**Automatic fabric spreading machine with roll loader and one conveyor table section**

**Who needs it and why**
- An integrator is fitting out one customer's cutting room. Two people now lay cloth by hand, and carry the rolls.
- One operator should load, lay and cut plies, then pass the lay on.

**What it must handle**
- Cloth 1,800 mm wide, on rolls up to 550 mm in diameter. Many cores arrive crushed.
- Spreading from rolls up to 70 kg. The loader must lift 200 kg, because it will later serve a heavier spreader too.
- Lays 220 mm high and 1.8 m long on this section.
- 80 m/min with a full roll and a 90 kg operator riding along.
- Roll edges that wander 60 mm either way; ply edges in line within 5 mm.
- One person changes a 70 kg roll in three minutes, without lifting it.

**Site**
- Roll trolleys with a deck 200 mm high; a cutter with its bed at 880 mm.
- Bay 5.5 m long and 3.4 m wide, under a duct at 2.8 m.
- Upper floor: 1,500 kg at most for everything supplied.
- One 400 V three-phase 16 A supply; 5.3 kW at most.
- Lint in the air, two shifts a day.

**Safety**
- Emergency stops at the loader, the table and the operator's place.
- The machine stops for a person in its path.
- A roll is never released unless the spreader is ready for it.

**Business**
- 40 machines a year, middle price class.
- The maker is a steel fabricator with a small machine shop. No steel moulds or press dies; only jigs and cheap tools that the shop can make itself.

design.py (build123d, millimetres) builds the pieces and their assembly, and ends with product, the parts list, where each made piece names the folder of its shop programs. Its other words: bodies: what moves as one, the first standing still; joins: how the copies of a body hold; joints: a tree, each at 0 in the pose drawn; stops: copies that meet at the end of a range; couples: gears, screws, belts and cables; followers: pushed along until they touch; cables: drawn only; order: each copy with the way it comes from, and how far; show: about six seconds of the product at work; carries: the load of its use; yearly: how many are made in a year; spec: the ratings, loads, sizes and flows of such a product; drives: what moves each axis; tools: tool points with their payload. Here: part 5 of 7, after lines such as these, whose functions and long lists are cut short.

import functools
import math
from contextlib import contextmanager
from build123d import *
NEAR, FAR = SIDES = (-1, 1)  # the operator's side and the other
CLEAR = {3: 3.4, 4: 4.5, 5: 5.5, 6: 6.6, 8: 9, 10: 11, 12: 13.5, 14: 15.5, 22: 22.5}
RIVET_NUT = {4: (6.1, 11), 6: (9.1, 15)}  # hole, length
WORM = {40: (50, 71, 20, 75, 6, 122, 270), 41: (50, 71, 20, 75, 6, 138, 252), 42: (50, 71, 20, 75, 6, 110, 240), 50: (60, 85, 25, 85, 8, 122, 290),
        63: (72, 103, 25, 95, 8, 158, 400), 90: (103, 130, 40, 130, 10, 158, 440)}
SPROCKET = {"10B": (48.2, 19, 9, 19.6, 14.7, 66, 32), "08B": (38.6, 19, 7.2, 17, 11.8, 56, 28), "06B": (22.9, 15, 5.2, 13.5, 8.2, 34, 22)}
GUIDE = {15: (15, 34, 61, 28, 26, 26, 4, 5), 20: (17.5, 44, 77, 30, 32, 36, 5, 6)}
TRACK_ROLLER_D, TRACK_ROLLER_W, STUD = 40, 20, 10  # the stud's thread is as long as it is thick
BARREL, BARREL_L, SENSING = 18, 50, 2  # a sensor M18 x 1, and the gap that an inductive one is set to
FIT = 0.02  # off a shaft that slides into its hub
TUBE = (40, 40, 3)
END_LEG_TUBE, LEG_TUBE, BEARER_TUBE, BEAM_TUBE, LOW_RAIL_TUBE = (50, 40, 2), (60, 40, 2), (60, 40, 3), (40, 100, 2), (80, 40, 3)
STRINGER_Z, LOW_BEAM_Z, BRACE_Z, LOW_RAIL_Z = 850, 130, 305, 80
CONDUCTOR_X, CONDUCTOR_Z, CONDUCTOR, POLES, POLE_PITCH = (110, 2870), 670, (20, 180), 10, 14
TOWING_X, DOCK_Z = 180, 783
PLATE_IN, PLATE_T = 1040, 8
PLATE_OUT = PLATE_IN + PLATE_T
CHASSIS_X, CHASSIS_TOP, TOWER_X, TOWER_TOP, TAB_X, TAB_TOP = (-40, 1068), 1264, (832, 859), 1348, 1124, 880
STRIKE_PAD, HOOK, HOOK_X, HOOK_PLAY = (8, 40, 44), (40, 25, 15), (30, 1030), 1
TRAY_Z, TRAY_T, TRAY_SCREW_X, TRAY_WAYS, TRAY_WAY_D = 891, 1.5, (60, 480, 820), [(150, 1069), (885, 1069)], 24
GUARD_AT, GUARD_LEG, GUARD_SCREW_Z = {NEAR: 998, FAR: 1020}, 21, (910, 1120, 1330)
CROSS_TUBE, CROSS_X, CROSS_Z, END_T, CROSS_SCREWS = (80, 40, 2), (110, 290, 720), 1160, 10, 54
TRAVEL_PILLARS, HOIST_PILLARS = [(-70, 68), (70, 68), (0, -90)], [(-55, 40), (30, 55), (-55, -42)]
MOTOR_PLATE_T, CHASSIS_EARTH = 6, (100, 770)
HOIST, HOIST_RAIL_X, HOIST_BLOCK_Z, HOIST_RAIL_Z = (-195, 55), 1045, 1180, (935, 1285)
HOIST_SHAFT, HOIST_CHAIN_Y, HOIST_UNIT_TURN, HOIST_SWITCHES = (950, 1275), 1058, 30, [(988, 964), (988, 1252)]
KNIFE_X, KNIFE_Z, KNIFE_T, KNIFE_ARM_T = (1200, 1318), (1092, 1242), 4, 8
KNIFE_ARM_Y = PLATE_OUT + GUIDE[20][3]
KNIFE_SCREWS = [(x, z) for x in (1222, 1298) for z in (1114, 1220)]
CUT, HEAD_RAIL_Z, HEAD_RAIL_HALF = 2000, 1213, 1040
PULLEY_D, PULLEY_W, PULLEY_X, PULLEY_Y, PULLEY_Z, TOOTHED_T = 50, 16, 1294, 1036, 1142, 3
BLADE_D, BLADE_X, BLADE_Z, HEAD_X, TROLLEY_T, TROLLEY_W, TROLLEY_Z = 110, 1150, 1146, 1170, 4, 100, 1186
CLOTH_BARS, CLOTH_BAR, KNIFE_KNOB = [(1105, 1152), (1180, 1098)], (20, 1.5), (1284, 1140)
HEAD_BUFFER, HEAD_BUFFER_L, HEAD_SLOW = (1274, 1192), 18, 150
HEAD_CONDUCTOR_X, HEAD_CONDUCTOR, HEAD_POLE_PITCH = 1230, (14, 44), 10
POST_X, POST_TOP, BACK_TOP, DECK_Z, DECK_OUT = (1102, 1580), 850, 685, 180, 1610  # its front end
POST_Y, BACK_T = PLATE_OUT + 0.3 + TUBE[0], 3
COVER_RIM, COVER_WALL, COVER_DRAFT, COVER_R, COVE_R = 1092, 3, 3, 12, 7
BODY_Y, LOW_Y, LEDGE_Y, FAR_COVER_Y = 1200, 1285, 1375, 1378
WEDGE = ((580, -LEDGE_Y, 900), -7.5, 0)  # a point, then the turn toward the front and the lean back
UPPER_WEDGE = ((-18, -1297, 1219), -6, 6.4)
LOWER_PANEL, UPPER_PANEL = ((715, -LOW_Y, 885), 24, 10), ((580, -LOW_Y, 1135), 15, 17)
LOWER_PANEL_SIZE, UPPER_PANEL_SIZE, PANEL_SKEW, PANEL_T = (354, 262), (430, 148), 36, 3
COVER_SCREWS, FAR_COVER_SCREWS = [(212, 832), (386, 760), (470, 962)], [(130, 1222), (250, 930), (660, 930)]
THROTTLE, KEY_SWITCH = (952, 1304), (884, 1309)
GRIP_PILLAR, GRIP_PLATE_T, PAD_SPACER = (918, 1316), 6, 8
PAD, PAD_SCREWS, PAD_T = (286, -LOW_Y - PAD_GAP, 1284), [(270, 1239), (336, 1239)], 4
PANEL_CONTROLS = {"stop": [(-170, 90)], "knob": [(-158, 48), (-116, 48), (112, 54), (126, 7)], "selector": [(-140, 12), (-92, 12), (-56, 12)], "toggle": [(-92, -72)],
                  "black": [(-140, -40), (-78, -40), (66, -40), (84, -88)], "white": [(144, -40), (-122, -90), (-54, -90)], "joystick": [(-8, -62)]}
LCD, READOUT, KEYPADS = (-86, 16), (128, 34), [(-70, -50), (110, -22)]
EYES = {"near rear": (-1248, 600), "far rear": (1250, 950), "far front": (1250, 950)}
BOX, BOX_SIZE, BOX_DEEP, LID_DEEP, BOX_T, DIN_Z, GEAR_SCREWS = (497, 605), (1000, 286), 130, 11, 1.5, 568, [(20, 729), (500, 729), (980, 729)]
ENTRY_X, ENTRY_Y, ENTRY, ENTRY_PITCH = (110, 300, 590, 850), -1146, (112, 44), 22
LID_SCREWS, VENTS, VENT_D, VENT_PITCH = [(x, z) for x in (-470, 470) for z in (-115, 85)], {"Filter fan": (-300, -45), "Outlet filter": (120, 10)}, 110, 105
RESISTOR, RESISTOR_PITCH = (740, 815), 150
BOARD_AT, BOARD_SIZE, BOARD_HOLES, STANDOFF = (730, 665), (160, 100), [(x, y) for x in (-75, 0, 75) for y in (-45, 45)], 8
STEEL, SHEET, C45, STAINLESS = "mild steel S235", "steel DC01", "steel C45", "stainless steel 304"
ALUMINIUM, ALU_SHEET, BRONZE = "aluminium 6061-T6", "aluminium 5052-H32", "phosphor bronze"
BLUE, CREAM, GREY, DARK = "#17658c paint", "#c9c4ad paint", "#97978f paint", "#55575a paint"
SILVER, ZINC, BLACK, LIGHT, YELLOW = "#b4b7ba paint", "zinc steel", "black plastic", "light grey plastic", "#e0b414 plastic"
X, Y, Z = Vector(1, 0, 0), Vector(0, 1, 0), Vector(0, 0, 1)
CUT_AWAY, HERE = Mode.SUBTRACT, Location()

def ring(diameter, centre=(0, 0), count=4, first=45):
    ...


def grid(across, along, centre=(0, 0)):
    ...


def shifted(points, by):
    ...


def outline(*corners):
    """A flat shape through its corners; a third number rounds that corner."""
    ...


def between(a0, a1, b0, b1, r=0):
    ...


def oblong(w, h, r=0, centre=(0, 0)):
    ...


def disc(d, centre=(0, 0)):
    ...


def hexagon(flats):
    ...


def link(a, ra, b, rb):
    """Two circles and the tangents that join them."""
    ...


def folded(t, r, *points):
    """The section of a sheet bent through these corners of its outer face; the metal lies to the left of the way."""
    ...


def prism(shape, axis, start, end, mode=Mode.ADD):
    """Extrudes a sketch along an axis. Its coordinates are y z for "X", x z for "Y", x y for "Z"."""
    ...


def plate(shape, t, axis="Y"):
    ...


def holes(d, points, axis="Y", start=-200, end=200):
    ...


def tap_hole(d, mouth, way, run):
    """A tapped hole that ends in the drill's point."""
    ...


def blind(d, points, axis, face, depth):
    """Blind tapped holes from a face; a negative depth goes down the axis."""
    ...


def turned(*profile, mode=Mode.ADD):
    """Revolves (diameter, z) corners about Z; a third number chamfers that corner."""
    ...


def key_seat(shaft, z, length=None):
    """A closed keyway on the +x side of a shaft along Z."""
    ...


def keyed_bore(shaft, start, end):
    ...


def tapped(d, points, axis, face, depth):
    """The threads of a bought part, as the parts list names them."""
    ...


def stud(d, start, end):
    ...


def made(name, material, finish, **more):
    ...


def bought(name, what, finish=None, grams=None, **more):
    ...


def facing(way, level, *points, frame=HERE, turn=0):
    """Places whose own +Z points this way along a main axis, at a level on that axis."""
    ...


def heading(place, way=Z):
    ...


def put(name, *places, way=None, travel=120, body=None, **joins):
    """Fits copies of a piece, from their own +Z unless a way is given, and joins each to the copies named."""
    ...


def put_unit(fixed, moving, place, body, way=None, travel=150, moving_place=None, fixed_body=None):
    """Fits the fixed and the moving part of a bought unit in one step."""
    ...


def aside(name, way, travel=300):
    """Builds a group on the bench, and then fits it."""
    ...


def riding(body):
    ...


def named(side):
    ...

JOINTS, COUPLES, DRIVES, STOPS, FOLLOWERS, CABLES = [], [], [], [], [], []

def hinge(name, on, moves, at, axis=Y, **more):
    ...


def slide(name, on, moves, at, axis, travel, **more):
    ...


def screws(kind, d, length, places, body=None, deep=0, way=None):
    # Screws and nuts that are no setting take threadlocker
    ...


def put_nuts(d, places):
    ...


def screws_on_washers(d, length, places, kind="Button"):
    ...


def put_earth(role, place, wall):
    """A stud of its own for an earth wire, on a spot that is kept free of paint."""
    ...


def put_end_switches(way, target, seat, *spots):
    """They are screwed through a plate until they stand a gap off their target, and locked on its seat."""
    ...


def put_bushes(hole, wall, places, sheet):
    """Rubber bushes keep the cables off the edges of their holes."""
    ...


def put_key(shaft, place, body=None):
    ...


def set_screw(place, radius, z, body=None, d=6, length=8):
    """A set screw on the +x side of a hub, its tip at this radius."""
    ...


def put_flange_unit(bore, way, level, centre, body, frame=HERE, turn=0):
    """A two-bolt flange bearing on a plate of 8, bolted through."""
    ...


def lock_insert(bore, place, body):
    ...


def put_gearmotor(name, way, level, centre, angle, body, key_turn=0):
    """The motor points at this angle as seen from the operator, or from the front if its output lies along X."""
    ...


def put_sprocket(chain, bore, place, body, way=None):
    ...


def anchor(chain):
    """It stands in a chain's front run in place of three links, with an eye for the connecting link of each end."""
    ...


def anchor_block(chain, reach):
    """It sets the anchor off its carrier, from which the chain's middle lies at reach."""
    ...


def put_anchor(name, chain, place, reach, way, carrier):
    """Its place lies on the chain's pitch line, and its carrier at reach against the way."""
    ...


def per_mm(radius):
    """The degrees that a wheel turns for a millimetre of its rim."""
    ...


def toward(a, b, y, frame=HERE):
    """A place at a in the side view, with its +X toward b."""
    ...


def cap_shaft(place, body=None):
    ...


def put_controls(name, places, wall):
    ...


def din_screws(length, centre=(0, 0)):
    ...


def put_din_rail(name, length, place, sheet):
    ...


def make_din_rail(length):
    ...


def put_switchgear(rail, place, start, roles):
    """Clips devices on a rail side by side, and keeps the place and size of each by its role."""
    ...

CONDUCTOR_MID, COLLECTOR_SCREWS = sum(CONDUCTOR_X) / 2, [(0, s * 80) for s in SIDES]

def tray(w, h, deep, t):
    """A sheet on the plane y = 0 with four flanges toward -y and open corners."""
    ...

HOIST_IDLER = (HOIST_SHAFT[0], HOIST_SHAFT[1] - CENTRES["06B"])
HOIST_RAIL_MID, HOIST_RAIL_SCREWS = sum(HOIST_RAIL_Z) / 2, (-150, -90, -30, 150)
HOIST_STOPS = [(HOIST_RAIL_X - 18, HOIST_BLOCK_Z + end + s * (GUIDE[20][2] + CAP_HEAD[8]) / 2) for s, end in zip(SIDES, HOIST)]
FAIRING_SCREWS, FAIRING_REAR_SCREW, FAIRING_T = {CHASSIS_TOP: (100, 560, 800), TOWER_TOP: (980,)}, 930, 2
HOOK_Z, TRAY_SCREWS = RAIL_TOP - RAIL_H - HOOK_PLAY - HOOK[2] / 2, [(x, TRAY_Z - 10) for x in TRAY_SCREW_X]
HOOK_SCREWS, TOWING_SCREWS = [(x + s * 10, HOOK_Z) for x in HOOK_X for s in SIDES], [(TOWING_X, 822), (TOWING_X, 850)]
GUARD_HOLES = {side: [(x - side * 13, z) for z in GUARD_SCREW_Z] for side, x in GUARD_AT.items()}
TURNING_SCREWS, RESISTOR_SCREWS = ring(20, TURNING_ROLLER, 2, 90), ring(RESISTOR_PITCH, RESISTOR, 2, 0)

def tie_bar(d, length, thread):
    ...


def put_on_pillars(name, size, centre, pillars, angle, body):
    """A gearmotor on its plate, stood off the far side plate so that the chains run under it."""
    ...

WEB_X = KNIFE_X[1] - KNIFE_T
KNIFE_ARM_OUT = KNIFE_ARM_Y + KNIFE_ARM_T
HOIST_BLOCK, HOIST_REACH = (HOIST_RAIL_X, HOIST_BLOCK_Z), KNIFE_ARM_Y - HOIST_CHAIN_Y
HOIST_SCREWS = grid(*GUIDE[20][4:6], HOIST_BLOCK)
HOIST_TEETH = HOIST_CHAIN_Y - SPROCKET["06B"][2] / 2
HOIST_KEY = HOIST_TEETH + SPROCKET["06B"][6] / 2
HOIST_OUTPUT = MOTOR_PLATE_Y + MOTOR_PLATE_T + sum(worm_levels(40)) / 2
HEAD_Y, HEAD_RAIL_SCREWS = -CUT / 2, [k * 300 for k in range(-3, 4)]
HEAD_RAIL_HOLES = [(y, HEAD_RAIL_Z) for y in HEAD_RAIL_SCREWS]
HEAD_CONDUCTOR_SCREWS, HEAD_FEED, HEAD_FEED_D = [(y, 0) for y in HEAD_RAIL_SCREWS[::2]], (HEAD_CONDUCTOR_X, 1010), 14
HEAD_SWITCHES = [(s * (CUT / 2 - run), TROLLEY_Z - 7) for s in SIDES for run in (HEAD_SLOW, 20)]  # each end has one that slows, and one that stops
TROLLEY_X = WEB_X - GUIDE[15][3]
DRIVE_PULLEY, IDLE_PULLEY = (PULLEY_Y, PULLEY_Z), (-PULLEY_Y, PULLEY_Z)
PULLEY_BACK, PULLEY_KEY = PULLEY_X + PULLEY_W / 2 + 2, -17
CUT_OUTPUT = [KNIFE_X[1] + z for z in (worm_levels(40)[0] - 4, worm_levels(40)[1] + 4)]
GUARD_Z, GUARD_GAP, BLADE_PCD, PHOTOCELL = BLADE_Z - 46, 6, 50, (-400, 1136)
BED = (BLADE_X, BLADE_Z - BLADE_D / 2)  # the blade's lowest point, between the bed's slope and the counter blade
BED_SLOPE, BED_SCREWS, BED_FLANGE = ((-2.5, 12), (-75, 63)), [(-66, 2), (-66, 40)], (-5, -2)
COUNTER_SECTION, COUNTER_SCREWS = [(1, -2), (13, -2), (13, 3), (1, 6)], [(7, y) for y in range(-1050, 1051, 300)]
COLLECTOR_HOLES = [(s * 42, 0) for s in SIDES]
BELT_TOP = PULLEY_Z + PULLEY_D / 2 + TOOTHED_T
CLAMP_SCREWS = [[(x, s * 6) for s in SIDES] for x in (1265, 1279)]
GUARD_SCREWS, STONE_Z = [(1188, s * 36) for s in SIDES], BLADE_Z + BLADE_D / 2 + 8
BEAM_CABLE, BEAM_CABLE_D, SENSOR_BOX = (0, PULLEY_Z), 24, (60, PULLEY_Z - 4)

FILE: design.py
@bought("Tube insert", "knurled threaded insert M6 for a tube of 20 x 1.5", ZINC, threads=tapped(6, [(0, 0)], "Z", 0, -20))
def make_tube_insert():
    d = CLOTH_BAR[0] - 2 * CLOTH_BAR[1] + 0.08
    with BuildPart() as part:
        turned((6, 0), (d, 0), (d, -20, 1), (6, -20))
    return part.part


@made("Hoist anchor", STEEL, DARK)
def make_hoist_anchor():
    return anchor("06B")


@made("Hoist anchor block", STEEL, DARK)
def make_hoist_anchor_block():
    return anchor_block("06B", HOIST_REACH)


@made("Knife beam", ALU_SHEET, GREY)
def make_knife_beam():
    (x0, x1), (z0, z1) = KNIFE_X, KNIFE_Z
    web = ("X", WEB_X, x1)
    with BuildPart() as part:
        plate(folded(KNIFE_T, 5, (x0, z0), (x1, z0), (x1, z1), (x0, z1)), 2 * KNIFE_ARM_Y)
        holes(30, [DRIVE_PULLEY], *web)
        holes(BEAM_CABLE_D, [BEAM_CABLE], *web)
        holes(CLEAR[6], ring(WORM[40][3], DRIVE_PULLEY), *web)
        prism(link((-PULLEY_Y - 3, PULLEY_Z), CLEAR[8] / 2, (-PULLEY_Y + 8, PULLEY_Z), CLEAR[8] / 2), *web, CUT_AWAY)  # to tension the belt
        holes(CLEAR[4], HEAD_RAIL_HOLES + HEAD_SWITCHES + [SENSOR_BOX, PHOTOCELL], *web)
        holes(CLEAR[4], [(HEAD_CONDUCTOR_X, y) for y, _ in HEAD_CONDUCTOR_SCREWS], "Z", z1 - KNIFE_T, z1)
        holes(HEAD_FEED_D, [HEAD_FEED], "Z", z1 - KNIFE_T, z1)
    return part.part


@made("Knife beam end", ALU_SHEET, GREY)
def make_knife_beam_end():
    with BuildPart() as part:
        plate(between(KNIFE_X[0], WEB_X, KNIFE_Z[0] + KNIFE_T, KNIFE_Z[1] - KNIFE_T, 6), END_T)
        holes(6, [*KNIFE_SCREWS, KNIFE_KNOB, HEAD_BUFFER])
    return part.part


@bought("Knife bumper", "rubber bumper strip 150 x 48", "black rubber", material="rubber")
def make_knife_bumper():
    spots = shifted(KNIFE_SCREWS[:2], (-KNIFE_SCREWS[0][0], -sum(KNIFE_Z) / 2))
    with BuildPart() as part:
        prism(oblong(48, KNIFE_Z[1] - KNIFE_Z[0], 16), "Y", 0, -28)
        chamfer(part.faces().sort_by(Axis.Y)[0].edges(), 8)
        holes(CLEAR[6], spots)
        holes(13, spots, "Y", -8, -30)
    return part.part


@bought("Height photocell", "distance photocell for the stack's height, 24 V, range 30 to 300, analogue output", BLACK, 40)
def make_height_photocell():
    """Its lens looks down on the lay."""
    with BuildPart() as part:
        prism(oblong(44, 32, 3), "Z", 0, 18)
        prism(disc(12, (0, 9)), "X", -24, -22)
        holes(CLEAR[4], [(0, 0)], "Z")
    return part.part


@bought("Cable clamp", "cushioned cable clamp 20", ZINC, 20)
def make_cable_clamp():
    with BuildPart() as part:
        prism(between(-7, 7, -7, 24), "Z", 0, 2)
        plate(disc(24, (22, 12.5)), 14, "X")
        holes(20, [(22, 12.5)], "X")
        holes(CLEAR[6], [(0, 0)], "Z")
    return part.part


@bought("Proximity switch", "flat inductive switch 24 V, range 7", "#d9822b plastic", 20)
def make_proximity_switch():
    with BuildPart() as part:
        prism(oblong(14, 34, 2), "Z", 0, 8)
        holes(CLEAR[4], [(0, 0)], "Z")
    return part.part


@bought("Sensor box", "sensor junction box 24 V with terminals", BLACK, 25)
def make_sensor_box():
    with BuildPart() as part:
        prism(oblong(24, 50, 3), "Z", 0, 12)
        holes(CLEAR[4], [(0, 0)], "Z")
    return part.part


@bought("Toothed pulley", "toothed pulley HTD 5M, 32 teeth, bore 20 with keyway", "aluminium", material=ALUMINIUM, threads=tapped(5, [(0, 24)], "X", 12.5, 5.5))
def make_toothed_pulley():
    with BuildPart() as part:
        turned((0, 0), (55, 0), (55, 1.5), (PULLEY_D, 1.5), (PULLEY_D, PULLEY_W + 2.5), (55, PULLEY_W + 2.5), (55, PULLEY_W + 4), (36, PULLEY_W + 4), (36, 28), (0, 28))
        keyed_bore(20, 0, 28)
        holes(5, [(0, 24)], "X", 0, 20)
    return part.part


@made("Pulley shaft", C45, "steel")
def make_pulley_shaft():
    shoulder, end = CUT_OUTPUT[0] - PULLEY_BACK, CUT_OUTPUT[1] - 0.5 - PULLEY_BACK
    with BuildPart() as part:
        turned((0, -31), (20 - FIT, -31, 1), (20 - FIT, 0), (28, 0), (28, shoulder), (20 - FIT, shoulder), (20 - FIT, end, 1), (0, end))
        key_seat(20, PULLEY_KEY)
        key_seat(20, sum(CUT_OUTPUT) / 2 - PULLEY_BACK)
        blind(8, [(0, 0)], "Z", end, -16)
    return part.part

@made("Trolley", STEEL, DARK)
def make_trolley():
    """One strip: the motor's wall, a bridge, and the leg on the ball block."""
    wall = HEAD_X + TROLLEY_T
    with BuildPart() as part:
        plate(folded(TROLLEY_T, 4, (wall, BLADE_Z - 36), (wall, TROLLEY_Z), (TROLLEY_X, TROLLEY_Z), (TROLLEY_X, HEAD_RAIL_Z + 21)), TROLLEY_W)
        holes(36, [(0, BLADE_Z)], "X", HEAD_X, wall)
        holes(CLEAR[4], ring(BLADE_PCD, (0, BLADE_Z)), "X", HEAD_X, wall)
        holes(CLEAR[4], grid(*GUIDE[15][4:6], (0, HEAD_RAIL_Z)), "X", TROLLEY_X - TROLLEY_T, TROLLEY_X)
        holes(CLEAR[4], CLAMP_SCREWS[0] + [(HEAD_CONDUCTOR_X, y) for y, _ in COLLECTOR_HOLES], "Z", TROLLEY_Z, TROLLEY_Z + TROLLEY_T)
        holes(4, GUARD_SCREWS, "Z", TROLLEY_Z, TROLLEY_Z + TROLLEY_T)
    return part.part


@made("Belt block", STEEL, ZINC)
def make_belt_block():
    """The end switches sense it."""
    with BuildPart() as part:
        prism(between(-12, 12, BELT_TOP, TROLLEY_Z), "X", CLAMP_SCREWS[0][0][0] - 6, PULLEY_X + PULLEY_W / 2)
        holes(4, CLAMP_SCREWS[0] + CLAMP_SCREWS[1], "Z", BELT_TOP, TROLLEY_Z)
    return part.part


@bought("Belt clamp", "clamp plate for HTD 5M belt", "aluminium", material=ALUMINIUM)
def make_belt_clamp():
    x, edge, under = CLAMP_SCREWS[1][0][0], PULLEY_X - PULLEY_W / 2 - 0.5, BELT_TOP - TOOTHED_T
    with BuildPart() as part:
        plate(outline((x - 6, under - 3), (edge + PULLEY_W, under - 3), (edge + PULLEY_W, under), (edge, under), (edge, BELT_TOP), (x - 6, BELT_TOP)), 22)
        holes(CLEAR[4], CLAMP_SCREWS[1], "Z", under - 3, BELT_TOP)
    return part.part


BLADE_MOTOR = "brushless spindle motor 230 V 250 W, 3000 rpm, with a floating blade flange that a spring draws against the counter blade"
FLANGE_Z = HEAD_X + TROLLEY_T - BLADE_X - 1


@bought("Blade motor", BLADE_MOTOR, "black paint", 1300, threads=tapped(4, ring(BLADE_PCD), "Z", 0, -10))
def make_blade_motor():
    with BuildPart() as part:
        turned((12.1, 0), (68, 0, 2), (68, -84, 5), (0, -84), (0, -70), (30.2, -70), (30.2, -15), (12.1, -15))
        holes(4, ring(BLADE_PCD), "Z", 0, -10)
    return part.part


@bought("Blade spindle", BLADE_MOTOR, "steel", threads=tapped(8, [(0, 0)], "Z", FLANGE_Z, -15))
def make_blade_spindle():
    with BuildPart() as part:
        turned((0, -69.9), (30, -69.9), (30, -15.1), (12, -15.1), (12, 6), (34, 6), (34, FLANGE_Z), (8, FLANGE_Z), (8, FLANGE_Z - 15), (0, FLANGE_Z - 15))
    return part.part


@bought("Round blade", "round knife 110 x 1, HSS, ground bevel", "steel")
def make_round_blade():
    with BuildPart() as part:
        turned((8.1, 0), (BLADE_D, 0), (BLADE_D, 0.1), (BLADE_D - 10, 1), (8.1, 1))
    return part.part


GUARD_X = 1118


@made("Blade guard", "PA12", "#55575a plastic")
def make_blade_guard():
    """It comes down to 6 over the bed and the counter blade: the cloth passes under it, a finger doesn't."""
    low, high = shifted(BED_SLOPE, BED)
    top, half, deck = KNIFE_Z[1] + 12, BLADE_D / 2 + 8, TROLLEY_Z + TROLLEY_T
    with BuildPart() as part:
        prism(outline((-half, GUARD_Z), (half, GUARD_Z), (half, top, 30), (-half, top, 30)), "X", GUARD_X, HEAD_X - 4)
        prism(outline((3 - half, GUARD_Z), (half - 3, GUARD_Z), (half - 3, top - 3, 27), (3 - half, top - 3, 27)), "X", GUARD_X + 3, HEAD_X - 7, CUT_AWAY)
        split(bisect_by=Plane((low[0], 0, low[1]), z_dir=(high[1] - low[1], 0, low[0] - high[0])).offset(GUARD_GAP), keep=Keep.TOP)
        prism(between(-20, 20, GUARD_Z, BLADE_Z + 20), "X", HEAD_X - 8, HEAD_X, CUT_AWAY)
        prism(between(HEAD_X - 5, KNIFE_X[0] - 4, -45, 45), "Z", deck, deck + 6)
        holes(CLEAR[4], GUARD_SCREWS, "Z", deck, deck + 6)
        holes(CLEAR[8], [(0, STONE_Z)], "X", GUARD_X, GUARD_X + 3)
    return part.part


@bought("Sharpener", "push-in sharpening stone 26, stud M8", "grey plastic", 35, threads=stud(8, 0, -12))
def make_sharpener():
    reach = BLADE_X - GUARD_X - 3.5
    with BuildPart() as part:
        turned((0, -12), (8, -12, 0.6), (8, 0), (16, 0), (16, reach - 8), (26, reach - 8), (26, reach), (0, reach))
    return part.part


def build_knife_head(rail_place):
    head = Pos(0, HEAD_Y, 0)
    on_block = rail_place * Pos(HEAD_Y, 0, 0)
    with aside("knife head", -X, 200):
        put_unit("Head rail", "Head block", rail_place, "knife head", moving_place=on_block)
        with riding("knife head"):
            trolley = put("Trolley", head, way=-X)
            screws("Cap", 4, 8, facing(-X, TROLLEY_X - TROLLEY_T, *grid(*GUIDE[15][4:6], (HEAD_Y, HEAD_RAIL_Z))))
            deck = Plane((HEAD_CONDUCTOR_X, HEAD_Y, TROLLEY_Z + TROLLEY_T), x_dir=Y, z_dir=Z).location
            put_unit("Head conductor", "Head collector", Plane((HEAD_CONDUCTOR_X, 0, KNIFE_Z[1] - KNIFE_T), x_dir=Y, z_dir=-Z).location, "knife head", way=Z, moving_place=deck, fixed_body="knife beam")
            screws("Button", 4, 12, facing(-Z, -TROLLEY_T, *COLLECTOR_HOLES, frame=deck))
            spindle = facing(-X, HEAD_X + TROLLEY_T, (HEAD_Y, BLADE_Z))[0]
            motor = put_unit("Blade motor", "Blade spindle", spindle, "blade", way=[X * 25, Z * -150])
            block = put("Belt block", head, way=-Z)
            screws("Cap", 4, 16, facing(Z, TROLLEY_Z + TROLLEY_T, *CLAMP_SCREWS[0], frame=head))
            put("Belt clamp", head, way=-Z)
            screws("Cap", 4, 16, facing(-Z, BELT_TOP - TOOTHED_T - 3, *CLAMP_SCREWS[1], frame=head))
            screws("Button", 4, 10, facing(-X, HEAD_X, *ring(BLADE_PCD, (HEAD_Y, BLADE_Z))))
            put("Round blade", spindle * Pos(0, 0, FLANGE_Z), body="blade")
            cap_shaft(spindle * Pos(0, 0, FLANGE_Z + 1), "blade")
            with aside("blade guard", Z, 150):
                put("Blade guard", head)
                put("Sharpener", *facing(X, GUARD_X + 3, (HEAD_Y, STONE_Z)), way=[X * 12.5, Z * -140])
                put("Nut M8", *facing(-X, GUARD_X, (HEAD_Y, STONE_Z)))
            screws("Button", 4, 10, facing(Z, TROLLEY_Z + TROLLEY_T + 6, *GUARD_SCREWS, frame=head))
    return trolley[0], block[0], motor


def build_knife():
    units = [put_flange_unit(20, Y * -side, side * PLATE_IN, HOIST_SHAFT, "hoist shaft", turn=HOIST_UNIT_TURN)[1] for side in SIDES]
    shaft = facing(Y, 0, HOIST_SHAFT)[0]
    put("Hoist shaft", shaft, travel=2400, body="hoist shaft")
    sprockets, idlers, blocks, stops, anchors = {}, {}, {}, {}, {}
    for side, place in zip(SIDES, units):
        out, body = Y * side, f"{named(side)} hoist idler"
        if side == NEAR:
            put_end_switches(Y, -KNIFE_ARM_Y, -PLATE_IN, *HOIST_SWITCHES)
        lock_insert(20, place, "hoist shaft")
        put_key(20, shaft * Pos(0, 0, side * HOIST_KEY), "hoist shaft")
        sprockets[side] = put_sprocket("06B", 20, facing(out, side * HOIST_TEETH, HOIST_SHAFT)[0], "hoist shaft")
        idlers[side] = put_unit("Idler race 06B", "Idler sprocket 06B", facing(out, side * HOIST_CHAIN_Y, HOIST_IDLER)[0], body)[1]
        screws("Cap", 12, 40, facing(out, side * (HOIST_CHAIN_Y + 8), HOIST_IDLER))
        put_nuts(12, facing(-out, side * PLATE_IN, HOIST_IDLER))
        hinge(body, "carriage", body, (HOIST_IDLER[0], side * HOIST_CHAIN_Y, HOIST_IDLER[1]))
        blocks[side] = put_unit("Hoist rail", "Hoist block", facing(out, side * PLATE_OUT, (HOIST_RAIL_X, HOIST_RAIL_MID))[0], "knife beam", moving_place=facing(out, side * PLATE_OUT, HOIST_BLOCK)[0])[1]
        screws("Cap", 5, 16, facing(out, side * (PLATE_OUT + 9), *[(HOIST_RAIL_X, HOIST_RAIL_MID + z) for z in HOIST_RAIL_SCREWS]))
        stops[side] = screws("Cap", 8, 8, facing(out, side * PLATE_OUT, *HOIST_STOPS))
        with riding("knife beam"):
            with aside(f"{named(side)} knife arm", out, 80):
                arm = put("Knife arm", Pos(0, side * (KNIFE_ARM_Y + KNIFE_ARM_T / 2), 0))
                anchors[side] = put_anchor("Hoist anchor", "06B", Pos(HOIST_SHAFT[0] + SPROCKET["06B"][0], side * HOIST_CHAIN_Y, HOIST_BLOCK_Z - 6), HOIST_REACH, -out, arm)
            screws_on_washers(5, 14, facing(out, side * KNIFE_ARM_OUT, *HOIST_SCREWS))
        chain = put("Chain 06B", toward(HOIST_IDLER, HOIST_SHAFT, side * HOIST_CHAIN_Y), way="wound")[0]
        COUPLES.append({"follows": body, "drive": "hoist shaft", "between": [idlers[side], sprockets[side]], "belt": chain})
        if side == NEAR:
            COUPLES.append({"follows": "hoist shaft", "drive": "knife lift", "between": [sprockets[side], anchors[side]], "belt": chain, "ratio": -per_mm(SPROCKET["06B"][0])})
    put_key(20, shaft * Pos(0, 0, HOIST_OUTPUT), "hoist shaft")
    hoist = put_on_pillars("Hoist", 40, HOIST_SHAFT, HOIST_PILLARS, 270, "hoist shaft")
    with riding("knife beam"):
        with aside("knife beam", X, 300):
            beam = put("Knife beam", HERE)
            for side in SIDES:
                put("Knife beam end", Pos(0, side * (KNIFE_ARM_Y - END_T / 2), 0), way=Y * side, weld=beam)
            put_bushes(BEAM_CABLE_D, KNIFE_T, facing(X, KNIFE_X[1], BEAM_CABLE), beam)
            put_bushes(HEAD_FEED_D, KNIFE_T, facing(Z, KNIFE_Z[1], HEAD_FEED), beam)
            idler = put_unit("Idler pulley race", "Idler pulley", facing(-X, PULLEY_X, IDLE_PULLEY)[0], "idle pulley")[1]
            screws("Cap", 8, 45, facing(-X, PULLEY_X - 12, IDLE_PULLEY))
            put_nuts(8, facing(X, KNIFE_X[1], IDLE_PULLEY))
            put("Sensor box", *facing(-X, WEB_X, SENSOR_BOX), travel=150)
            screws("Button", 4, 20, facing(-X, WEB_X - 12, SENSOR_BOX))
            head_stops = [put("Head buffer", *facing(Y * -side, side * (KNIFE_ARM_Y - END_T), HEAD_BUFFER), travel=20)[0] for side in SIDES]
            put("Height photocell", *facing(X, KNIFE_X[1], PHOTOCELL), travel=30)
            screws("Button", 4, 30, facing(X, KNIFE_X[1] + 18, PHOTOCELL))
            put_nuts(4, facing(-X, WEB_X, PHOTOCELL))
            put("Proximity switch", *facing(-X, WEB_X, *HEAD_SWITCHES), travel=150)
            screws("Button", 4, 16, facing(-X, WEB_X - 8, *HEAD_SWITCHES))
            trolley, block, blade = build_knife_head(Plane((WEB_X, 0, HEAD_RAIL_Z), x_dir=Y, z_dir=-X).location)
            screws("Cap", 4, 16, facing(-X, WEB_X - 9, *HEAD_RAIL_HOLES))
            screws("Button", 4, 10, facing(Z, KNIFE_Z[1], *[(HEAD_CONDUCTOR_X, y) for y, _ in HEAD_CONDUCTOR_SCREWS]))
            put_nuts(4, facing(X, KNIFE_X[1], SENSOR_BOX, *HEAD_SWITCHES, *HEAD_RAIL_HOLES))
            traverse = put_gearmotor("Traverse", X, KNIFE_X[1], DRIVE_PULLEY, 180, "drive pulley")
            screws("Button", 6, 16, facing(-X, WEB_X, *ring(WORM[40][3], DRIVE_PULLEY)))
            with riding("drive pulley"):
                place = facing(X, PULLEY_BACK, DRIVE_PULLEY)[0]
                with aside("drive pulley", -X, 260):
                    put("Pulley shaft", place)
                    put_key(20, place * Pos(0, 0, PULLEY_KEY))
                    put_key(20, facing(X, sum(CUT_OUTPUT) / 2, DRIVE_PULLEY)[0])
                    pulley = put("Toothed pulley", *facing(-X, PULLEY_BACK, DRIVE_PULLEY))
                    set_screw(facing(-X, PULLEY_BACK, DRIVE_PULLEY)[0], 12.5, 24, d=5, length=6)
                cap_shaft(facing(X, CUT_OUTPUT[1], DRIVE_PULLEY)[0])
            belt = put("Toothed belt", Pos(PULLEY_X, -PULLEY_Y, PULLEY_Z) * Rot(0, 0, 90), way="wound")[0]
        put("Knife bumper", Pos(KNIFE_SCREWS[0][0], -KNIFE_ARM_OUT, sum(KNIFE_Z) / 2), way=-Y)
        screws("Button", 6, 25, facing(-Y, -KNIFE_ARM_OUT - 8, *KNIFE_SCREWS[:2]))
        screws("Button", 6, 16, facing(-Y, -KNIFE_ARM_OUT, *KNIFE_SCREWS[2:]))
        screws("Button", 6, 16, facing(Y, KNIFE_ARM_OUT, *KNIFE_SCREWS))
        put("Star knob", *facing(-Y, -KNIFE_ARM_OUT, KNIFE_KNOB), travel=25)
        put("Cable clamp", *facing(Y, KNIFE_ARM_OUT, KNIFE_KNOB, turn=180), travel=20)
        screws("Button", 6, 20, facing(Y, KNIFE_ARM_OUT + 2, KNIFE_KNOB))
        bed = Pos(BED[0], 0, BED[1]) * Rot(90, 0, 0)
        for k, spot in enumerate(CLOTH_BARS, 1):
            with aside(f"cloth bar {k}", -Z, 150):
                bar = put("Cloth bar", *facing(Y, 0, spot))
                for side in SIDES:
                    put("Tube insert", *facing(Y * side, side * KNIFE_ARM_Y, spot), travel=25, press=bar)
        with aside("cutting bed", -Z, 120):
            sheet = put("Cutting bed", bed)
            put("Cutting bed floor", bed, way=-Z, weld=sheet)
            for side in SIDES:
                put("Cutting bed end", bed * Pos(0, 0, -side * (KNIFE_ARM_Y - END_T / 2)), way=Y * side, weld=sheet)
            put("Counter blade", bed, way=Z)
            screws("Button", 4, 8, facing(-Y, BED_FLANGE[0], *COUNTER_SCREWS, frame=bed))
        for side in SIDES:
            screws("Button", 6, 20, facing(Y * side, side * KNIFE_ARM_OUT, *shifted(BED_SCREWS, BED), *CLOTH_BARS))
    slide("knife lift", "carriage", "knife beam", (HOIST_RAIL_X, 0, HOIST_BLOCK_Z), Z, HOIST)
    slide("knife traverse", "knife beam", "knife head", (TROLLEY_X, HEAD_Y, HEAD_RAIL_Z), Y, (0, CUT))
    hinge("hoist shaft", "carriage", "hoist shaft", shaft.position)
    hinge("drive pulley", "knife beam", "drive pulley", (PULLEY_X, *DRIVE_PULLEY), X)
    hinge("idle pulley", "knife beam", "idle pulley", (PULLEY_X, *IDLE_PULLEY), X)
    hinge("blade", "knife head", "blade", (BLADE_X, HEAD_Y, BLADE_Z), X)
    STOPS.extend({"joint": "knife lift", "at": end, "between": [blocks[NEAR], stop]} for end, stop in zip(HOIST, stops[NEAR]))
    STOPS.extend({"joint": "knife traverse", "at": end, "between": [trolley, stop]} for end, stop in zip((0, CUT), head_stops))
    COUPLES.extend([{"follows": "drive pulley", "drive": "knife traverse", "between": [pulley[0], block], "belt": belt, "ratio": -per_mm(PULLEY_D / 2 + 0.5)},
                    {"follows": "idle pulley", "drive": "drive pulley", "between": [idler, pulley[0]], "belt": belt}])
    DRIVES.extend([{"joint": "knife lift", "by": hoist, "rated": 1700, "peak": 3000, "speed": 56}, {"joint": "knife traverse", "by": traverse, "rated": 200, "peak": 400, "speed": 750, "brake": True},
                   {"joint": "blade", "by": blade, "rated": 0.7, "peak": 2, "speed": 18000}])


# ======================================================================== covers, console and electrics
def facet(point, turn, lean):
    """A plane that looks at the operator, turned toward the front and leaning back; its x runs level."""
    turn, lean = math.radians(turn), math.radians(lean)
    return Plane(point, x_dir=(math.cos(turn), math.sin(turn), 0), z_dir=(math.sin(turn) * math.cos(lean), -math.cos(turn) * math.cos(lean), math.sin(lean)))


def flanks(y, *corners, draft=COVER_DRAFT):
    """Drafted walls through an open run of corners at the depth y, taken anticlockwise as the operator sees them."""
    slope = math.copysign(math.tan(math.radians(draft)), y)
    return [Plane((a[0], y, a[1]), z_dir=Vector(b[1] - a[1], slope * math.dist(a, b), a[0] - b[0])) for a, b in zip(corners, corners[1:])]


def flat_top(y, *corners):
    return [Plane((0, y, 0), z_dir=(0, y, 0)), *flanks(y, *corners, corners[0])]


LOWER_FACE, UPPER_FACE, WEDGE_FACE = facet(*LOWER_PANEL), facet(*UPPER_PANEL), facet(*WEDGE)
LEDGE_TOP = flanks(-LEDGE_Y, (1030, 731), (585, 731), draft=5)[0]
CONSOLE = [  # each swell of the cover, as the planes that bound it
    flat_top(-BODY_Y, (-52, 443), (995, 443), (995, 1262), (-52, 1262)),
    flat_top(-BODY_Y, (820, 1230), (995, 1230), (995, 1350), (858, 1350)),
    flat_top(-BODY_Y, (900, 443), (1036, 443), (1036, 922), (900, 1060)),
    flat_top(-LOW_Y, (-46, 449), (1030, 449), (1030, 700), (-46, 700)),
    [*flat_top(-LOW_Y, (-46, 600), (900, 600), (900, 1257), (-46, 1257)), LOWER_FACE.offset(-12), UPPER_FACE.offset(-12)],
    [WEDGE_FACE, LOWER_FACE, facet((500, -1355, 1018), 12, 42), *flanks(-LEDGE_Y, (980, 1100), (-14, 1100), (-14, 907), (585, 655), (980, 655), (980, 1100))],
    [Plane((0, -LEDGE_Y, 0), z_dir=-Y), WEDGE_FACE, LEDGE_TOP, *flanks(-LEDGE_Y, (-14, 907), (585, 655), (1030, 655), (1030, 731))],
    [facet(*UPPER_WEDGE), UPPER_FACE, *flanks(-1300, (762, 1222), (-18, 1222), (-18, 1034), (848, 1046), (762, 1222))]]
FAR_COVER = [flat_top(FAR_COVER_Y, (-36, 900), (1012, 900), (1012, 1256), (-36, 1256)), flat_top(FAR_COVER_Y, (820, 1150), (1012, 1150), (1012, 1339), (868, 1339))]


def swell(planes, side, inset):
    with BuildPart() as part:
        prism(between(-200, 1200, 300, 1500), "Y", side * (COVER_RIM - 20), side * 1500)
        for plane in planes:
            split(bisect_by=plane.offset(-inset), keep=Keep.BOTTOM)
        fillet([edge for edge in part.edges() if abs(edge.center().Y) > COVER_RIM - 19], COVER_R - inset)
    return part.part


@functools.cache
def swells(side, inset):
    with BuildPart() as part:
        for planes in CONSOLE if side == NEAR else FAR_COVER:
            add(swell(planes, side, inset))
    return part.part


def coves(side, r):
    """Blends for the hollow creases between the swells: the track of a ball that rolls along each."""
    beside = {}
    for face in swells(side, -COVE_R).faces():
        for edge in face.edges():
            beside.setdefault(edge, []).append(face)
    bend = lambda edge, t: beside[edge][0].normal_at(edge @ t).get_angle(beside[edge][-1].normal_at(edge @ t))
    creases = [edge for edge in beside if abs((edge @ 0.5).Y) > COVER_RIM - 19 and edge.length > 1 and bend(edge, 0.5) > 40]
    for edge in creases:
        sections = []
        for centre in [edge @ (k / 6) for k in range(7) if bend(edge, k / 6) > 25]:
            a, b = (face.normal_at(centre) for face in beside[edge])
            middle = (a + b).normalized()
            arc, root = Edge.make_three_point_arc(centre - a * r, centre - middle * r, centre - b * r), centre - middle * ((r + 12) / middle.dot(a))
            sections.append(Wire([arc, Edge.make_line(arc @ 1, root), Edge.make_line(root, arc @ 0)]))
        if edge.geom_type == GeomType.LINE:  # it runs on into a corner that it shares with another
            before, after = (COVE_R * any((other @ s - edge @ t).length < 0.1 and abs((other % s).dot(edge % t)) < 0.98 for other in creases for s in (0, 1)) for t in (0, 1))
            yield Solid.extrude(Pos(edge % 0 * -before) * Face(sections[0]), edge % 0 * (before + edge.length + after))
        else:
            yield Solid.make_loft(sections)


@functools.cache
def cover_body(side, inset):
    """A cover as a solid: its outside, or with the wall as inset the tool that it is formed over."""
    with BuildPart() as part:
        add(swells(side, inset))
        for cove in coves(side, COVE_R + inset + 0.3):
            add(cove)
    return part.part


def cover_shell(side):
    add(cover_body(side, 0))
    add(cover_body(side, COVER_WALL), mode=CUT_AWAY)
    split(bisect_by=Plane((0, side * COVER_RIM, 0), z_dir=Y * side), keep=Keep.TOP)


def panel_corners(size, inset=0, r=0):
    w, h = size[0] / 2 - inset, size[1] / 2 - inset
    lean = PANEL_SKEW * h / (size[1] / 2)
    return [(-w + lean, -h, r), (w + lean, -h, r), (w - lean, h, r), (-w - lean, h, r)]


def eye_holes(side):
    for role, face in EYE_FACES.items():
        if role.startswith(named(side)):
            extrude(face * disc(BARREL + 0.5), amount=5, both=True, mode=CUT_AWAY)


@bought("Cover photocell", "photocell M18 x 1, 24 V, that stops the travel for a person in its way", BLACK, 40, threads=stud(BARREL, 0, -30))
def make_cover_photocell():
    with BuildPart() as part:
        turned((0, -40), (14, -40), (14, -30), (BARREL, -30), (BARREL, 0), (24, 0), (24, 5, 1), (14, 5), (14, 4), (0, 4))
    return part.part


def put_eyes(side):
    for role, face in EYE_FACES.items():
        if role.startswith(named(side)):
            put("Cover photocell", face.location, travel=45)
            put("Switch nut", face.location * Pos(0, 0, -COVER_WALL) * Rot(180, 0, 0), travel=42)


PANEL_INSET = 9
LOWER_SCREWS = [c[:2] for c in panel_corners(LOWER_PANEL_SIZE, PANEL_INSET)]
UPPER_SCREWS = [c[:2] for c in panel_corners(UPPER_PANEL_SIZE, PANEL_INSET)] + [(-s * PANEL_SKEW, s * (UPPER_PANEL_SIZE[1] / 2 - PANEL_INSET)) for s in SIDES]
WINDOWS = ((LOWER_FACE, panel_corners(LOWER_PANEL_SIZE, 8, 26), LOWER_SCREWS), (UPPER_FACE, panel_corners(UPPER_PANEL_SIZE, 17, 16), UPPER_SCREWS))
EYE_WALLS = {"near rear": CONSOLE[3][4], "far rear": FAR_COVER[0][4], "far front": FAR_COVER[0][2]}
EYE_FACES = {role: Plane(wall.intersect(Axis((0, *EYES[role]), X)), z_dir=wall.z_dir) for role, wall in EYE_WALLS.items()}
WEDGE_SPOTS = [WEDGE_FACE.intersect(Axis((x, 0, z), Y)) for x, z in COVER_SCREWS]


@made("Console cover", "ABS", "#c9c4ad plastic")
def make_console_cover():
    with BuildPart() as part:
        cover_shell(NEAR)
        for face, corners, spots in WINDOWS:
            for shape in [outline(*corners), *[disc(CLEAR[4], p) for p in spots]]:
                extrude(face.offset(1) * shape, amount=COVER_WALL + 2, dir=-face.z_dir, mode=CUT_AWAY)
        for spot in WEDGE_SPOTS:
            extrude(Plane(spot, z_dir=WEDGE_FACE.z_dir) * disc(CLEAR[6]), amount=5, both=True, mode=CUT_AWAY)
        holes(CLEAR[22], [THROTTLE, KEY_SWITCH], "Y", -BODY_Y - 1, -BODY_Y + 5)
        holes(13, PAD_SCREWS, "Y", -LOW_Y - 1, -LOW_Y + 5)
        eye_holes(NEAR)
    return part.part


@made("Far cover", "ABS", "#c9c4ad plastic")
def make_far_cover():
    with BuildPart() as part:
        cover_shell(FAR)
        holes(CLEAR[8], FAR_COVER_SCREWS, "Y", FAR_COVER_Y - 5, FAR_COVER_Y + 1)
        eye_holes(FAR)
    return part.part


def cover_pillar(k):
    """Its outer end is mitred to lie under the cover's wedge."""
    foot = facing(-Y, -PLATE_OUT, COVER_SCREWS[k])[0]
    way = heading(foot.inverse(), WEDGE_FACE.z_dir)
    seat = (foot.inverse() * Pos(WEDGE_SPOTS[k])).position - way * COVER_WALL
    with BuildPart() as part:
        prism(disc(20), "Z", 0, 400)
        split(bisect_by=Plane(seat, z_dir=way), keep=Keep.BOTTOM)
        blind(8, [(0, 0)], "Z", 0, 20)
        tap_hole(6, seat, -way, 15)
    return part.part


@made("Short cover pillar", ALUMINIUM, "aluminium")
def make_short_cover_pillar():
    return cover_pillar(0)


@made("Middle cover pillar", ALUMINIUM, "aluminium")
def make_middle_cover_pillar():
    return cover_pillar(1)


@made("Long cover pillar", ALUMINIUM, "aluminium")
def make_long_cover_pillar():
    return cover_pillar(2)


@made("Far cover pillar", ALUMINIUM, "aluminium")
def make_far_cover_pillar():
    return tie_bar(20, FAR_COVER_Y - COVER_WALL - PLATE_OUT, 8)


@made("Lower panel", ALU_SHEET, "#c4c8cc paint")
def make_lower_panel():
    with BuildPart() as part:
        prism(outline(*panel_corners(LOWER_PANEL_SIZE, 0, 4)), "Z", 0, PANEL_T)
        holes(CLEAR[22], [p for spots in PANEL_CONTROLS.values() for p in spots], "Z")
        holes(CLEAR[4], LOWER_SCREWS, "Z")
    return part.part


DISPLAYS = {"LCD module": (LCD, 108, 38, "LCD module 4 x 20 characters, 5 V", "#9aa58c plastic"), "Readout": (READOUT, 50, 20, "LED readout, four digits, 5 V", "#6e1c20 plastic")}


def display_screws(w, centre=(0, 0)):
    return [(centre[0] + s * (w / 2 + 8), centre[1]) for s in SIDES]


@made("Upper panel", ALU_SHEET, "#c4c8cc paint")
def make_upper_panel():
    with BuildPart() as part:
        prism(outline(*panel_corners(UPPER_PANEL_SIZE, 0, 4)), "Z", 0, PANEL_T)
        for centre, w, h, *_ in DISPLAYS.values():
            prism(oblong(w + 0.6, h + 0.6, 1, centre), "Z", 0, PANEL_T, CUT_AWAY)
            holes(3, display_screws(w, centre), "Z")
        for centre in KEYPADS:
            prism(oblong(24, 4, 1, centre), "Z", 0, PANEL_T, CUT_AWAY)
        holes(CLEAR[4], UPPER_SCREWS, "Z")
    return part.part


def make_display(w, h):
    with BuildPart() as part:
        prism(oblong(w, h, 1), "Z", 0, PANEL_T + 0.5)
        prism(oblong(w + 24, h + 8, 2), "Z", -3, 0)
        prism(oblong(w, h), "Z", -14, -3)
        holes(CLEAR[3], display_screws(w), "Z")
    return part.part


def make_keypad(columns, rows, pitch):
    with BuildPart() as part:
        prism(oblong(columns * pitch[0] + 4, rows * pitch[1] + 4, 3), "Z", 0, 0.6)
        prism(Sketch([oblong(pitch[0] - 8, pitch[1] - 8, 2, ((i - (columns - 1) / 2) * pitch[0], (j - (rows - 1) / 2) * pitch[1])) for i in range(columns) for j in range(rows)]), "Z", 0.6, 1.4)
    return part.part


for name, (_, w, h, what, finish) in DISPLAYS.items():
    bought(name, what, finish, w * h // 50)(functools.partial(make_display, w, h))
bought("Function keys", "self-adhesive membrane keypad, 4 keys", LIGHT, material="PET")(functools.partial(make_keypad, 4, 1, (46, 22)))
bought("Counter keys", "self-adhesive membrane keypad, 4 keys in two rows", LIGHT, material="PET")(functools.partial(make_keypad, 2, 2, (54, 32)))

TRAY = Plane(LEDGE_TOP.origin, x_dir=X, z_dir=LEDGE_TOP.z_dir)
TRAY_CORNERS, TRAY_H, TRAY_WALL, TRAY_DRAFT = [(-280, 12), (-14, 12), (-14, 156), (-78, 156), (-280, 62)], 10, 2.1, 10


def tray_body(inset):
    """The tray as a solid that runs on past its rim: its outside, or with the wall as inset its tool."""
    with BuildPart() as part:
        prism(between(-400, 100, -100, 300), "Z", inset, TRAY_H + 6)
        for a, b in zip(TRAY_CORNERS, TRAY_CORNERS[1:] + TRAY_CORNERS[:1]):
            flank = Plane((*a, TRAY_H), z_dir=(b[1] - a[1], a[0] - b[0], -math.tan(math.radians(TRAY_DRAFT)) * math.dist(a, b)))
            split(bisect_by=flank.offset(-inset), keep=Keep.BOTTOM)
        fillet([edge for edge in part.edges() if edge.center().Z < TRAY_H + 5], 6 - inset)
    return part.part


@made("Ledge tray", "ABS", "#84858a plastic")
def make_ledge_tray():
    with BuildPart() as part:
        add(tray_body(0))
        add(tray_body(TRAY_WALL), mode=CUT_AWAY)
        split(bisect_by=Plane.XY.offset(TRAY_H), keep=Keep.BOTTOM)
    return part.part


PAD_BRACKET_X, PAD_HOLES = (238, 368), [(x, 32) for x in (-25, 60)]


@made("Pad bracket", STAINLESS, "chrome")
def make_pad_bracket():
    x0, x1 = (x - PAD[0] for x in PAD_BRACKET_X)
    with BuildPart() as part:
        prism(folded(PAD_T, PAD_T, (50, 0), (-PAD_T, 0), (-PAD_T, -53)), "X", x0, x1)
        for x, _ in PAD_SCREWS:
            prism(oblong(22, 11, 2, (x - PAD[0], -30)), "Y", -5, 1, CUT_AWAY)
        holes(CLEAR[6], shifted(PAD_SCREWS, (-PAD[0], -PAD[2])))
        holes(CLEAR[6], PAD_HOLES, "Z")
    return part.part


@made("Pad pillar", STEEL, ZINC)
def make_pad_pillar():
    """With a spacer through the cover, it carries the operator's arm on the chassis."""
    length = -PAD[1] - PAD_SPACER - PLATE_OUT
    with BuildPart() as part:
        prism(disc(20), "Z", 0, length)
        blind(10, [(0, 0)], "Z", 0, 20)
        blind(6, [(0, 0)], "Z", length, -16)
    return part.part


@bought("Pad spacer", "steel spacer 12 x 6.4 x 8", ZINC)
def make_pad_spacer():
    with BuildPart() as part:
        turned((6.4, 0), (12, 0), (12, PAD_SPACER), (6.4, PAD_SPACER))
    return part.part


GRIP_PLATE_Y = BODY_Y - COVER_WALL - GRIP_PLATE_T


@made("Grip plate", STEEL, BLUE)
def make_grip_plate():
    """It backs the cover at the twist grip, which the operator holds while riding."""
    with BuildPart() as part:
        plate(link(KEY_SWITCH, 20, THROTTLE, 22), GRIP_PLATE_T)
        plate(disc(40, GRIP_PILLAR), GRIP_PLATE_T)
        holes(CLEAR[22], [THROTTLE, KEY_SWITCH])
    return part.part


@made("Grip pillar", STEEL, BLUE)
def make_grip_pillar():
    with BuildPart() as part:
        prism(disc(30), "Z", 0, GRIP_PLATE_Y - PLATE_OUT)
        blind(10, [(0, 0)], "Z", 0, 20)
    return part.part


@bought("Arm pad", "upholstered arm pad 290 x 140, inserts M6", BLACK, 700, threads=tapped(6, PAD_HOLES, "Z", 0, 12))
def make_arm_pad():
    with BuildPart() as part:
        prism(oblong(290, 140, 40), "Z", 0, 44)
        fillet(part.faces().sort_by(Axis.Z)[-1].edges(), 20)
        fillet(part.faces().sort_by(Axis.Z)[0].edges(), 8)
        prism(oblong(140, 6, 2, (0, 17)), "Y", -70, -71.5)
        holes(6, PAD_HOLES, "Z", 0, 12)
    return part.part


GEAR_RAIL, BOX_TOP, BOX_OUT = 940, BOX[1] + BOX_SIZE[1] / 2, BOX_DEEP + 1 + LID_DEEP
BOX_PLACE, BOX_EARTH, LID_EARTH = Pos(BOX[0], -PLATE_OUT, BOX[1]), (-430, 75), (-430, 30)
ENTRY_WAYS = [(k * ENTRY_PITCH, s * ENTRY_PITCH / 2) for k in range(-2, 3) for s in SIDES]


@made("Switch box", "galvanised steel DX51D", ZINC)
def make_switch_box():
    # Its corners and its joint with the lid are sealed with a bead
    with BuildPart() as part:
        tray(*BOX_SIZE, BOX_DEEP, BOX_T)
        holes(CLEAR[5], shifted(GEAR_SCREWS, (-BOX[0], -BOX[1])))
        holes(CLEAR[6], [*LID_SCREWS, BOX_EARTH])
        holes(RIVET_NUT[4][0], din_screws(GEAR_RAIL, (0, DIN_Z - BOX[1])))
        holes(CLEAR[3], shifted(BOARD_HOLES, (BOARD_AT[0] - BOX[0], BOARD_AT[1] - BOX[1])))
        prism(Sketch([oblong(*ENTRY, 6, (x - BOX[0], ENTRY_Y + PLATE_OUT)) for x in ENTRY_X]), "Z", 0, BOX_SIZE[1], CUT_AWAY)
    return part.part


@made("Switch box lid", "galvanised steel DX51D", ZINC)
def make_switch_box_lid():
    """Drawn from behind: it is turned half round about Z to close the box."""
    with BuildPart() as part:
        tray(*BOX_SIZE, LID_DEEP, BOX_T)
        holes(CLEAR[6], [(-x, z) for x, z in [*LID_SCREWS, LID_EARTH]])
        for x, z in VENTS.values():
            holes(VENT_D, [(-x, z)])
            holes(CLEAR[4], grid(VENT_PITCH, VENT_PITCH, (-x, z)))
    return part.part


@made("Lid pillar", ALUMINIUM, "aluminium")
def make_lid_pillar():
    return tie_bar(16, BOX_OUT - 2 * BOX_T, 6)


@bought("Cable entry", "cable entry plate with 10 gripping membranes", "black rubber", material="rubber")
def make_cable_entry():
    with BuildPart() as part:
        prism(oblong(ENTRY[0] + 0.6, ENTRY[1] + 0.6, 6), "Z", -BOX_T - 2, 0)
        prism(oblong(ENTRY[0] + 10, ENTRY[1] + 10, 8), "Z", 0, 4)
        holes(11, ENTRY_WAYS, "Z")
    return part.part

def make_vent(deep):
    with BuildPart() as part:
        prism(oblong(124, 124, 6), "Z", 0, deep)
        holes(VENT_D, [(0, 0)], "Z", 0, deep - 3)
        prism(Sketch([oblong(72, 6, 2, (0, 10 * k)) for k in range(-3, 4)]), "Z", deep - 3, deep, CUT_AWAY)
        holes(4, grid(VENT_PITCH, VENT_PITCH), "Z", 0, 10)
    return part.part


for name, what, deep, grams in (("Filter fan", "filter fan 24 V 6 W, 90 m3/h, with guard", 36, 300), ("Outlet filter", "outlet grille 124 with filter mat", 14, 90)):
    bought(name, what, LIGHT, grams, threads=tapped(4, grid(VENT_PITCH, VENT_PITCH), "Z", 0, 10))(functools.partial(make_vent, deep))


@bought("Braking resistor", "braking resistor 400 ohm 200 W in an aluminium case, with thermal switch", "aluminium", 480)
def make_braking_resistor():
    """It takes 500 J at each stop of the carriage, 170 W at twenty stops a minute."""
    with BuildPart() as part:
        prism(oblong(RESISTOR_PITCH + 16, 60, 3), "Z", 0, 3)
        prism(oblong(RESISTOR_PITCH - 20, 60), "Z", 3, 30)
        holes(CLEAR[5], ring(RESISTOR_PITCH, count=2, first=0), "Z")
    return part.part


bought("Gear rail", "DIN rail 35 x 7.5", ZINC)(functools.partial(make_din_rail, GEAR_RAIL))


@made("Controller board", "FR4", "green")
def make_controller_board():
    with BuildPart() as part:
        prism(oblong(*BOARD_SIZE), "Z", 0, 1.6)
        holes(3.2, BOARD_HOLES, "Z")
    return part.part


@bought("Board spacer", "hexagon spacer M3 x 8, male and female", "brass", threads=stud(3, 0, -6) + tapped(3, [(0, 0)], "Z", STANDOFF, -6))
def make_board_spacer():
    with BuildPart() as part:
        prism(hexagon(5.5), "Z", 0, STANDOFF)
        prism(disc(3), "Z", -6, 0)
        holes(3, [(0, 0)], "Z", STANDOFF, STANDOFF - 6)
    return part.part


def build_electrics():
    put_earth("carriage", facing(-Y, -PLATE_OUT, CHASSIS_EARTH, turn=-90)[0], PLATE_T)
    put("Braking resistor", *facing(-Y, -PLATE_OUT, RESISTOR, turn=90))
    screws("Button", 5, 10, facing(-Y, -PLATE_OUT - 3, *RESISTOR_SCREWS))
    back, spots = PLATE_OUT + BOX_T, shifted(BOARD_HOLES, BOARD_AT)
    with aside("switch box", -Y, 200):
        case = put("Switch box", BOX_PLACE)
        put("Cable entry", *[Pos(x, ENTRY_Y, BOX_TOP) for x in ENTRY_X], travel=10, press=case)
        put("Lid pillar", *facing(-Y, -BOX_T, *LID_SCREWS, frame=BOX_PLACE), travel=150)
        screws("Button", 6, 12, facing(Y, 0, *LID_SCREWS, frame=BOX_PLACE))
        put_earth("box", facing(-Y, -BOX_T, BOX_EARTH, frame=BOX_PLACE, turn=-90)[0], BOX_T)
        place = Pos(BOX[0], -back, DIN_Z) * Rot(90, 0, 0)
        rail = put_din_rail("Gear rail", GEAR_RAIL, place, case)
        roles = {"terminals": "Terminals", "breaker": "Breaker", "supply": "Power supply", "safety": "Safety controller", "main": "Main contactor", "feed": "Inverter", "travel": "Inverter",
                 "traverse": "Inverter", "shift": "Reversing contactor", "tilt": "Reversing contactor", "hoist": "Reversing contactor", "blade": "Blade drive"}
        put_switchgear(rail, place, -440, roles)
        put("Board spacer", *facing(-Y, -back, *spots))
        put_nuts(3, facing(Y, -PLATE_OUT, *spots))
        put("Controller board", Pos(BOARD_AT[0], -back - STANDOFF, BOARD_AT[1]) * Rot(90, 0, 0))
        screws("Button", 3, 6, facing(-Y, -back - STANDOFF - 1.6, *spots))
    screws("Button", 5, 8, facing(-Y, -back, *GEAR_SCREWS))
    with aside("switch box lid", -Y, 100):
        put("Switch box lid", BOX_PLACE * Pos(0, -BOX_OUT, 0) * Rot(0, 0, 180))
        put_earth("lid", facing(Y, BOX_T - BOX_OUT, LID_EARTH, frame=BOX_PLACE)[0], BOX_T)
        for name, spot in VENTS.items():
            put(name, *facing(-Y, -BOX_OUT, spot, frame=BOX_PLACE, turn=90))
            screws("Button", 4, 10, facing(Y, BOX_T - BOX_OUT, *grid(VENT_PITCH, VENT_PITCH, spot), frame=BOX_PLACE))
    screws("Button", 6, 12, facing(-Y, -BOX_OUT, *LID_SCREWS, frame=BOX_PLACE))


def put_panel(name, face, spots, fittings):
    with aside(name.lower(), face.z_dir, 80):
        panel = put(name, face.location)
        fittings(face.location, panel)
    screws("Button", 4, 10, facing(Z, PANEL_T, *spots, frame=face.location))
    put("Nut M4", *facing(-Z, -COVER_WALL, *spots, frame=face.location), travel=10)


def lower_fittings(frame, _):
    for role, name in (("stop", "Stop button"), ("knob", "Knob"), ("selector", "Selector"), ("black", "Black button"), ("white", "White button"), ("toggle", "Toggle switch"), ("joystick", "Joystick")):
        put_controls(name, facing(Z, PANEL_T, *PANEL_CONTROLS[role], frame=frame), PANEL_T)


def upper_fittings(frame, panel):
    for name, (centre, w, *_) in DISPLAYS.items():
        put(name, frame * Pos(centre), way=-heading(frame))
        screws("Button", 3, 6, facing(-Z, -3, *display_screws(w, centre), frame=frame))
    for name, centre in zip(("Function keys", "Counter keys"), KEYPADS):
        put(name, frame * Pos(*centre, PANEL_T), glue=panel)


def put_fairings():
    for side in SIDES:
        out, y = Y * side, side * (PLATE_IN + PLATE_T / 2)
        put("Tower guard", Pos(GUARD_AT[side], side * PLATE_OUT, 0) * Rot(0, 0, 90 + 90 * side), way=out, travel=60)
        screws("Button", 4, 10, facing(out, side * (PLATE_OUT + FAIRING_T), *GUARD_HOLES[side]))
        put(f"{named(side).title()} fairing", HERE, way=[X * -3, Z * 500])
        for level, spots in FAIRING_SCREWS.items():
            screws("Button", 4, 10, facing(Z, level + FAIRING_T, *[(x, y) for x in spots]))
        screws("Button", 4, 10, facing(-X, CHASSIS_X[0] - FAIRING_T, (y, FAIRING_REAR_SCREW)))


def put_chain_trays():
    for side in SIDES:
        shelf = put(f"{named(side).title()} chain tray", HERE, way=Y * side, travel=350)
        screws("Button", 4, 8, facing(Y * side, side * (PLATE_OUT + TRAY_T), *TRAY_SCREWS))
    put_bushes(TRAY_WAY_D, TRAY_T, facing(Z, TRAY_Z, *TRAY_WAYS), shelf)


def hook_on():
    """Once the carriage stands on the rails, its hooks go under them and its collector into the conductor rail."""
    for side in SIDES:
        put("Rail hook", *facing(Y * -side, side * PLATE_IN, *[(x, HOOK_Z) for x in HOOK_X], turn=90), way=-Z if side == FAR else [Z * -420, Y * -300], travel=40)
        screws("Button", 6, 20, facing(Y * side, side * PLATE_OUT, *HOOK_SCREWS))
    with aside("collector", Y, 60):
        put("Towing arm", Pos(0, PLATE_OUT + 2.5, 0))
        put("Collector", *facing(-Y, PLATE_OUT, (TOWING_X, CONDUCTOR_Z), turn=90), travel=30)
        screws("Button", 6, 16, facing(Y, PLATE_OUT + 5, *shifted(COLLECTOR_SCREWS, (TOWING_X, CONDUCTOR_Z))))
    screws("Button", 8, 12, facing(Y, PLATE_OUT + 5, *TOWING_SCREWS))


def put_cover_pillars():
    for name, spot in zip(("Short", "Middle", "Long"), COVER_SCREWS):
        put(f"{name} cover pillar", *facing(-Y, -PLATE_OUT, spot))
    screws("Button", 8, 20, facing(Y, -PLATE_IN, *COVER_SCREWS))
    put("Pad pillar", *facing(-Y, -PLATE_OUT, *PAD_SCREWS))
    screws("Button", 10, 25, facing(Y, -PLATE_IN, *PAD_SCREWS))
    put("Far cover pillar", *facing(Y, PLATE_OUT, *FAR_COVER_SCREWS))
    for place in facing(-Y, PLATE_IN, *FAR_COVER_SCREWS):
        screws("Button", 8, 20, [place])


def hang_covers():
    with aside("console", -Y, 400):
        cover = put("Console cover", HERE)
        put_panel("Lower panel", LOWER_FACE, LOWER_SCREWS, lower_fittings)
        put_panel("Upper panel", UPPER_FACE, UPPER_SCREWS, upper_fittings)
        with aside("grip support", Y, 160):
            backing = put("Grip plate", Pos(0, -GRIP_PLATE_Y - GRIP_PLATE_T / 2, 0))
            put("Grip pillar", *facing(-Y, -PLATE_OUT, GRIP_PILLAR), way=Y, weld=backing)
        put_controls("Twist grip", facing(-Y, -BODY_Y, THROTTLE), COVER_WALL + GRIP_PLATE_T)
        put_controls("Key switch", facing(-Y, -BODY_Y, KEY_SWITCH), COVER_WALL + GRIP_PLATE_T)
        put("Ledge tray", TRAY.location, glue=cover)
        put_eyes(NEAR)
    screws_on_washers(6, 16, [Plane(spot, z_dir=WEDGE_FACE.z_dir).location for spot in WEDGE_SPOTS])
    screws("Button", 10, 25, facing(Y, -PLATE_IN, GRIP_PILLAR), way=[Y * 65, X * 75, Z * 250])
    put("Pad spacer", *facing(-Y, PAD[1] + PAD_SPACER, *PAD_SCREWS), travel=20)
    with aside("arm pad", -Y, 200):
        put("Pad bracket", Pos(PAD))
        put("Arm pad", Pos(PAD))
        screws("Button", 6, 12, facing(-Z, -PAD_T, *PAD_HOLES, frame=Pos(PAD)))
    screws("Button", 6, 25, facing(-Y, PAD[1] - PAD_T, *PAD_SCREWS))
    with aside("far cover", Y, 400):
        put("Far cover", HERE)
        put_eyes(FAR)
    screws_on_washers(8, 16, facing(Y, FAR_COVER_Y, *FAR_COVER_SCREWS))


# ======================================================================== operator's platform
DECK_X = (POST_X[0] - TUBE[0] / 2, POST_X[1] + TUBE[0] / 2)
BACK_OUT, DECK_LOW = POST_Y + BACK_T, DECK_Z - TUBE[1]
PLATFORM_ROLLER_Z = LOW_RAIL_Z + LOW_RAIL_TUBE[1] / 2 + TRACK_ROLLER_D / 2
KICK_X, KICK_Z = (DECK_X[0] + 42, DECK_X[1] - 22), (DECK_Z + 10, 497)
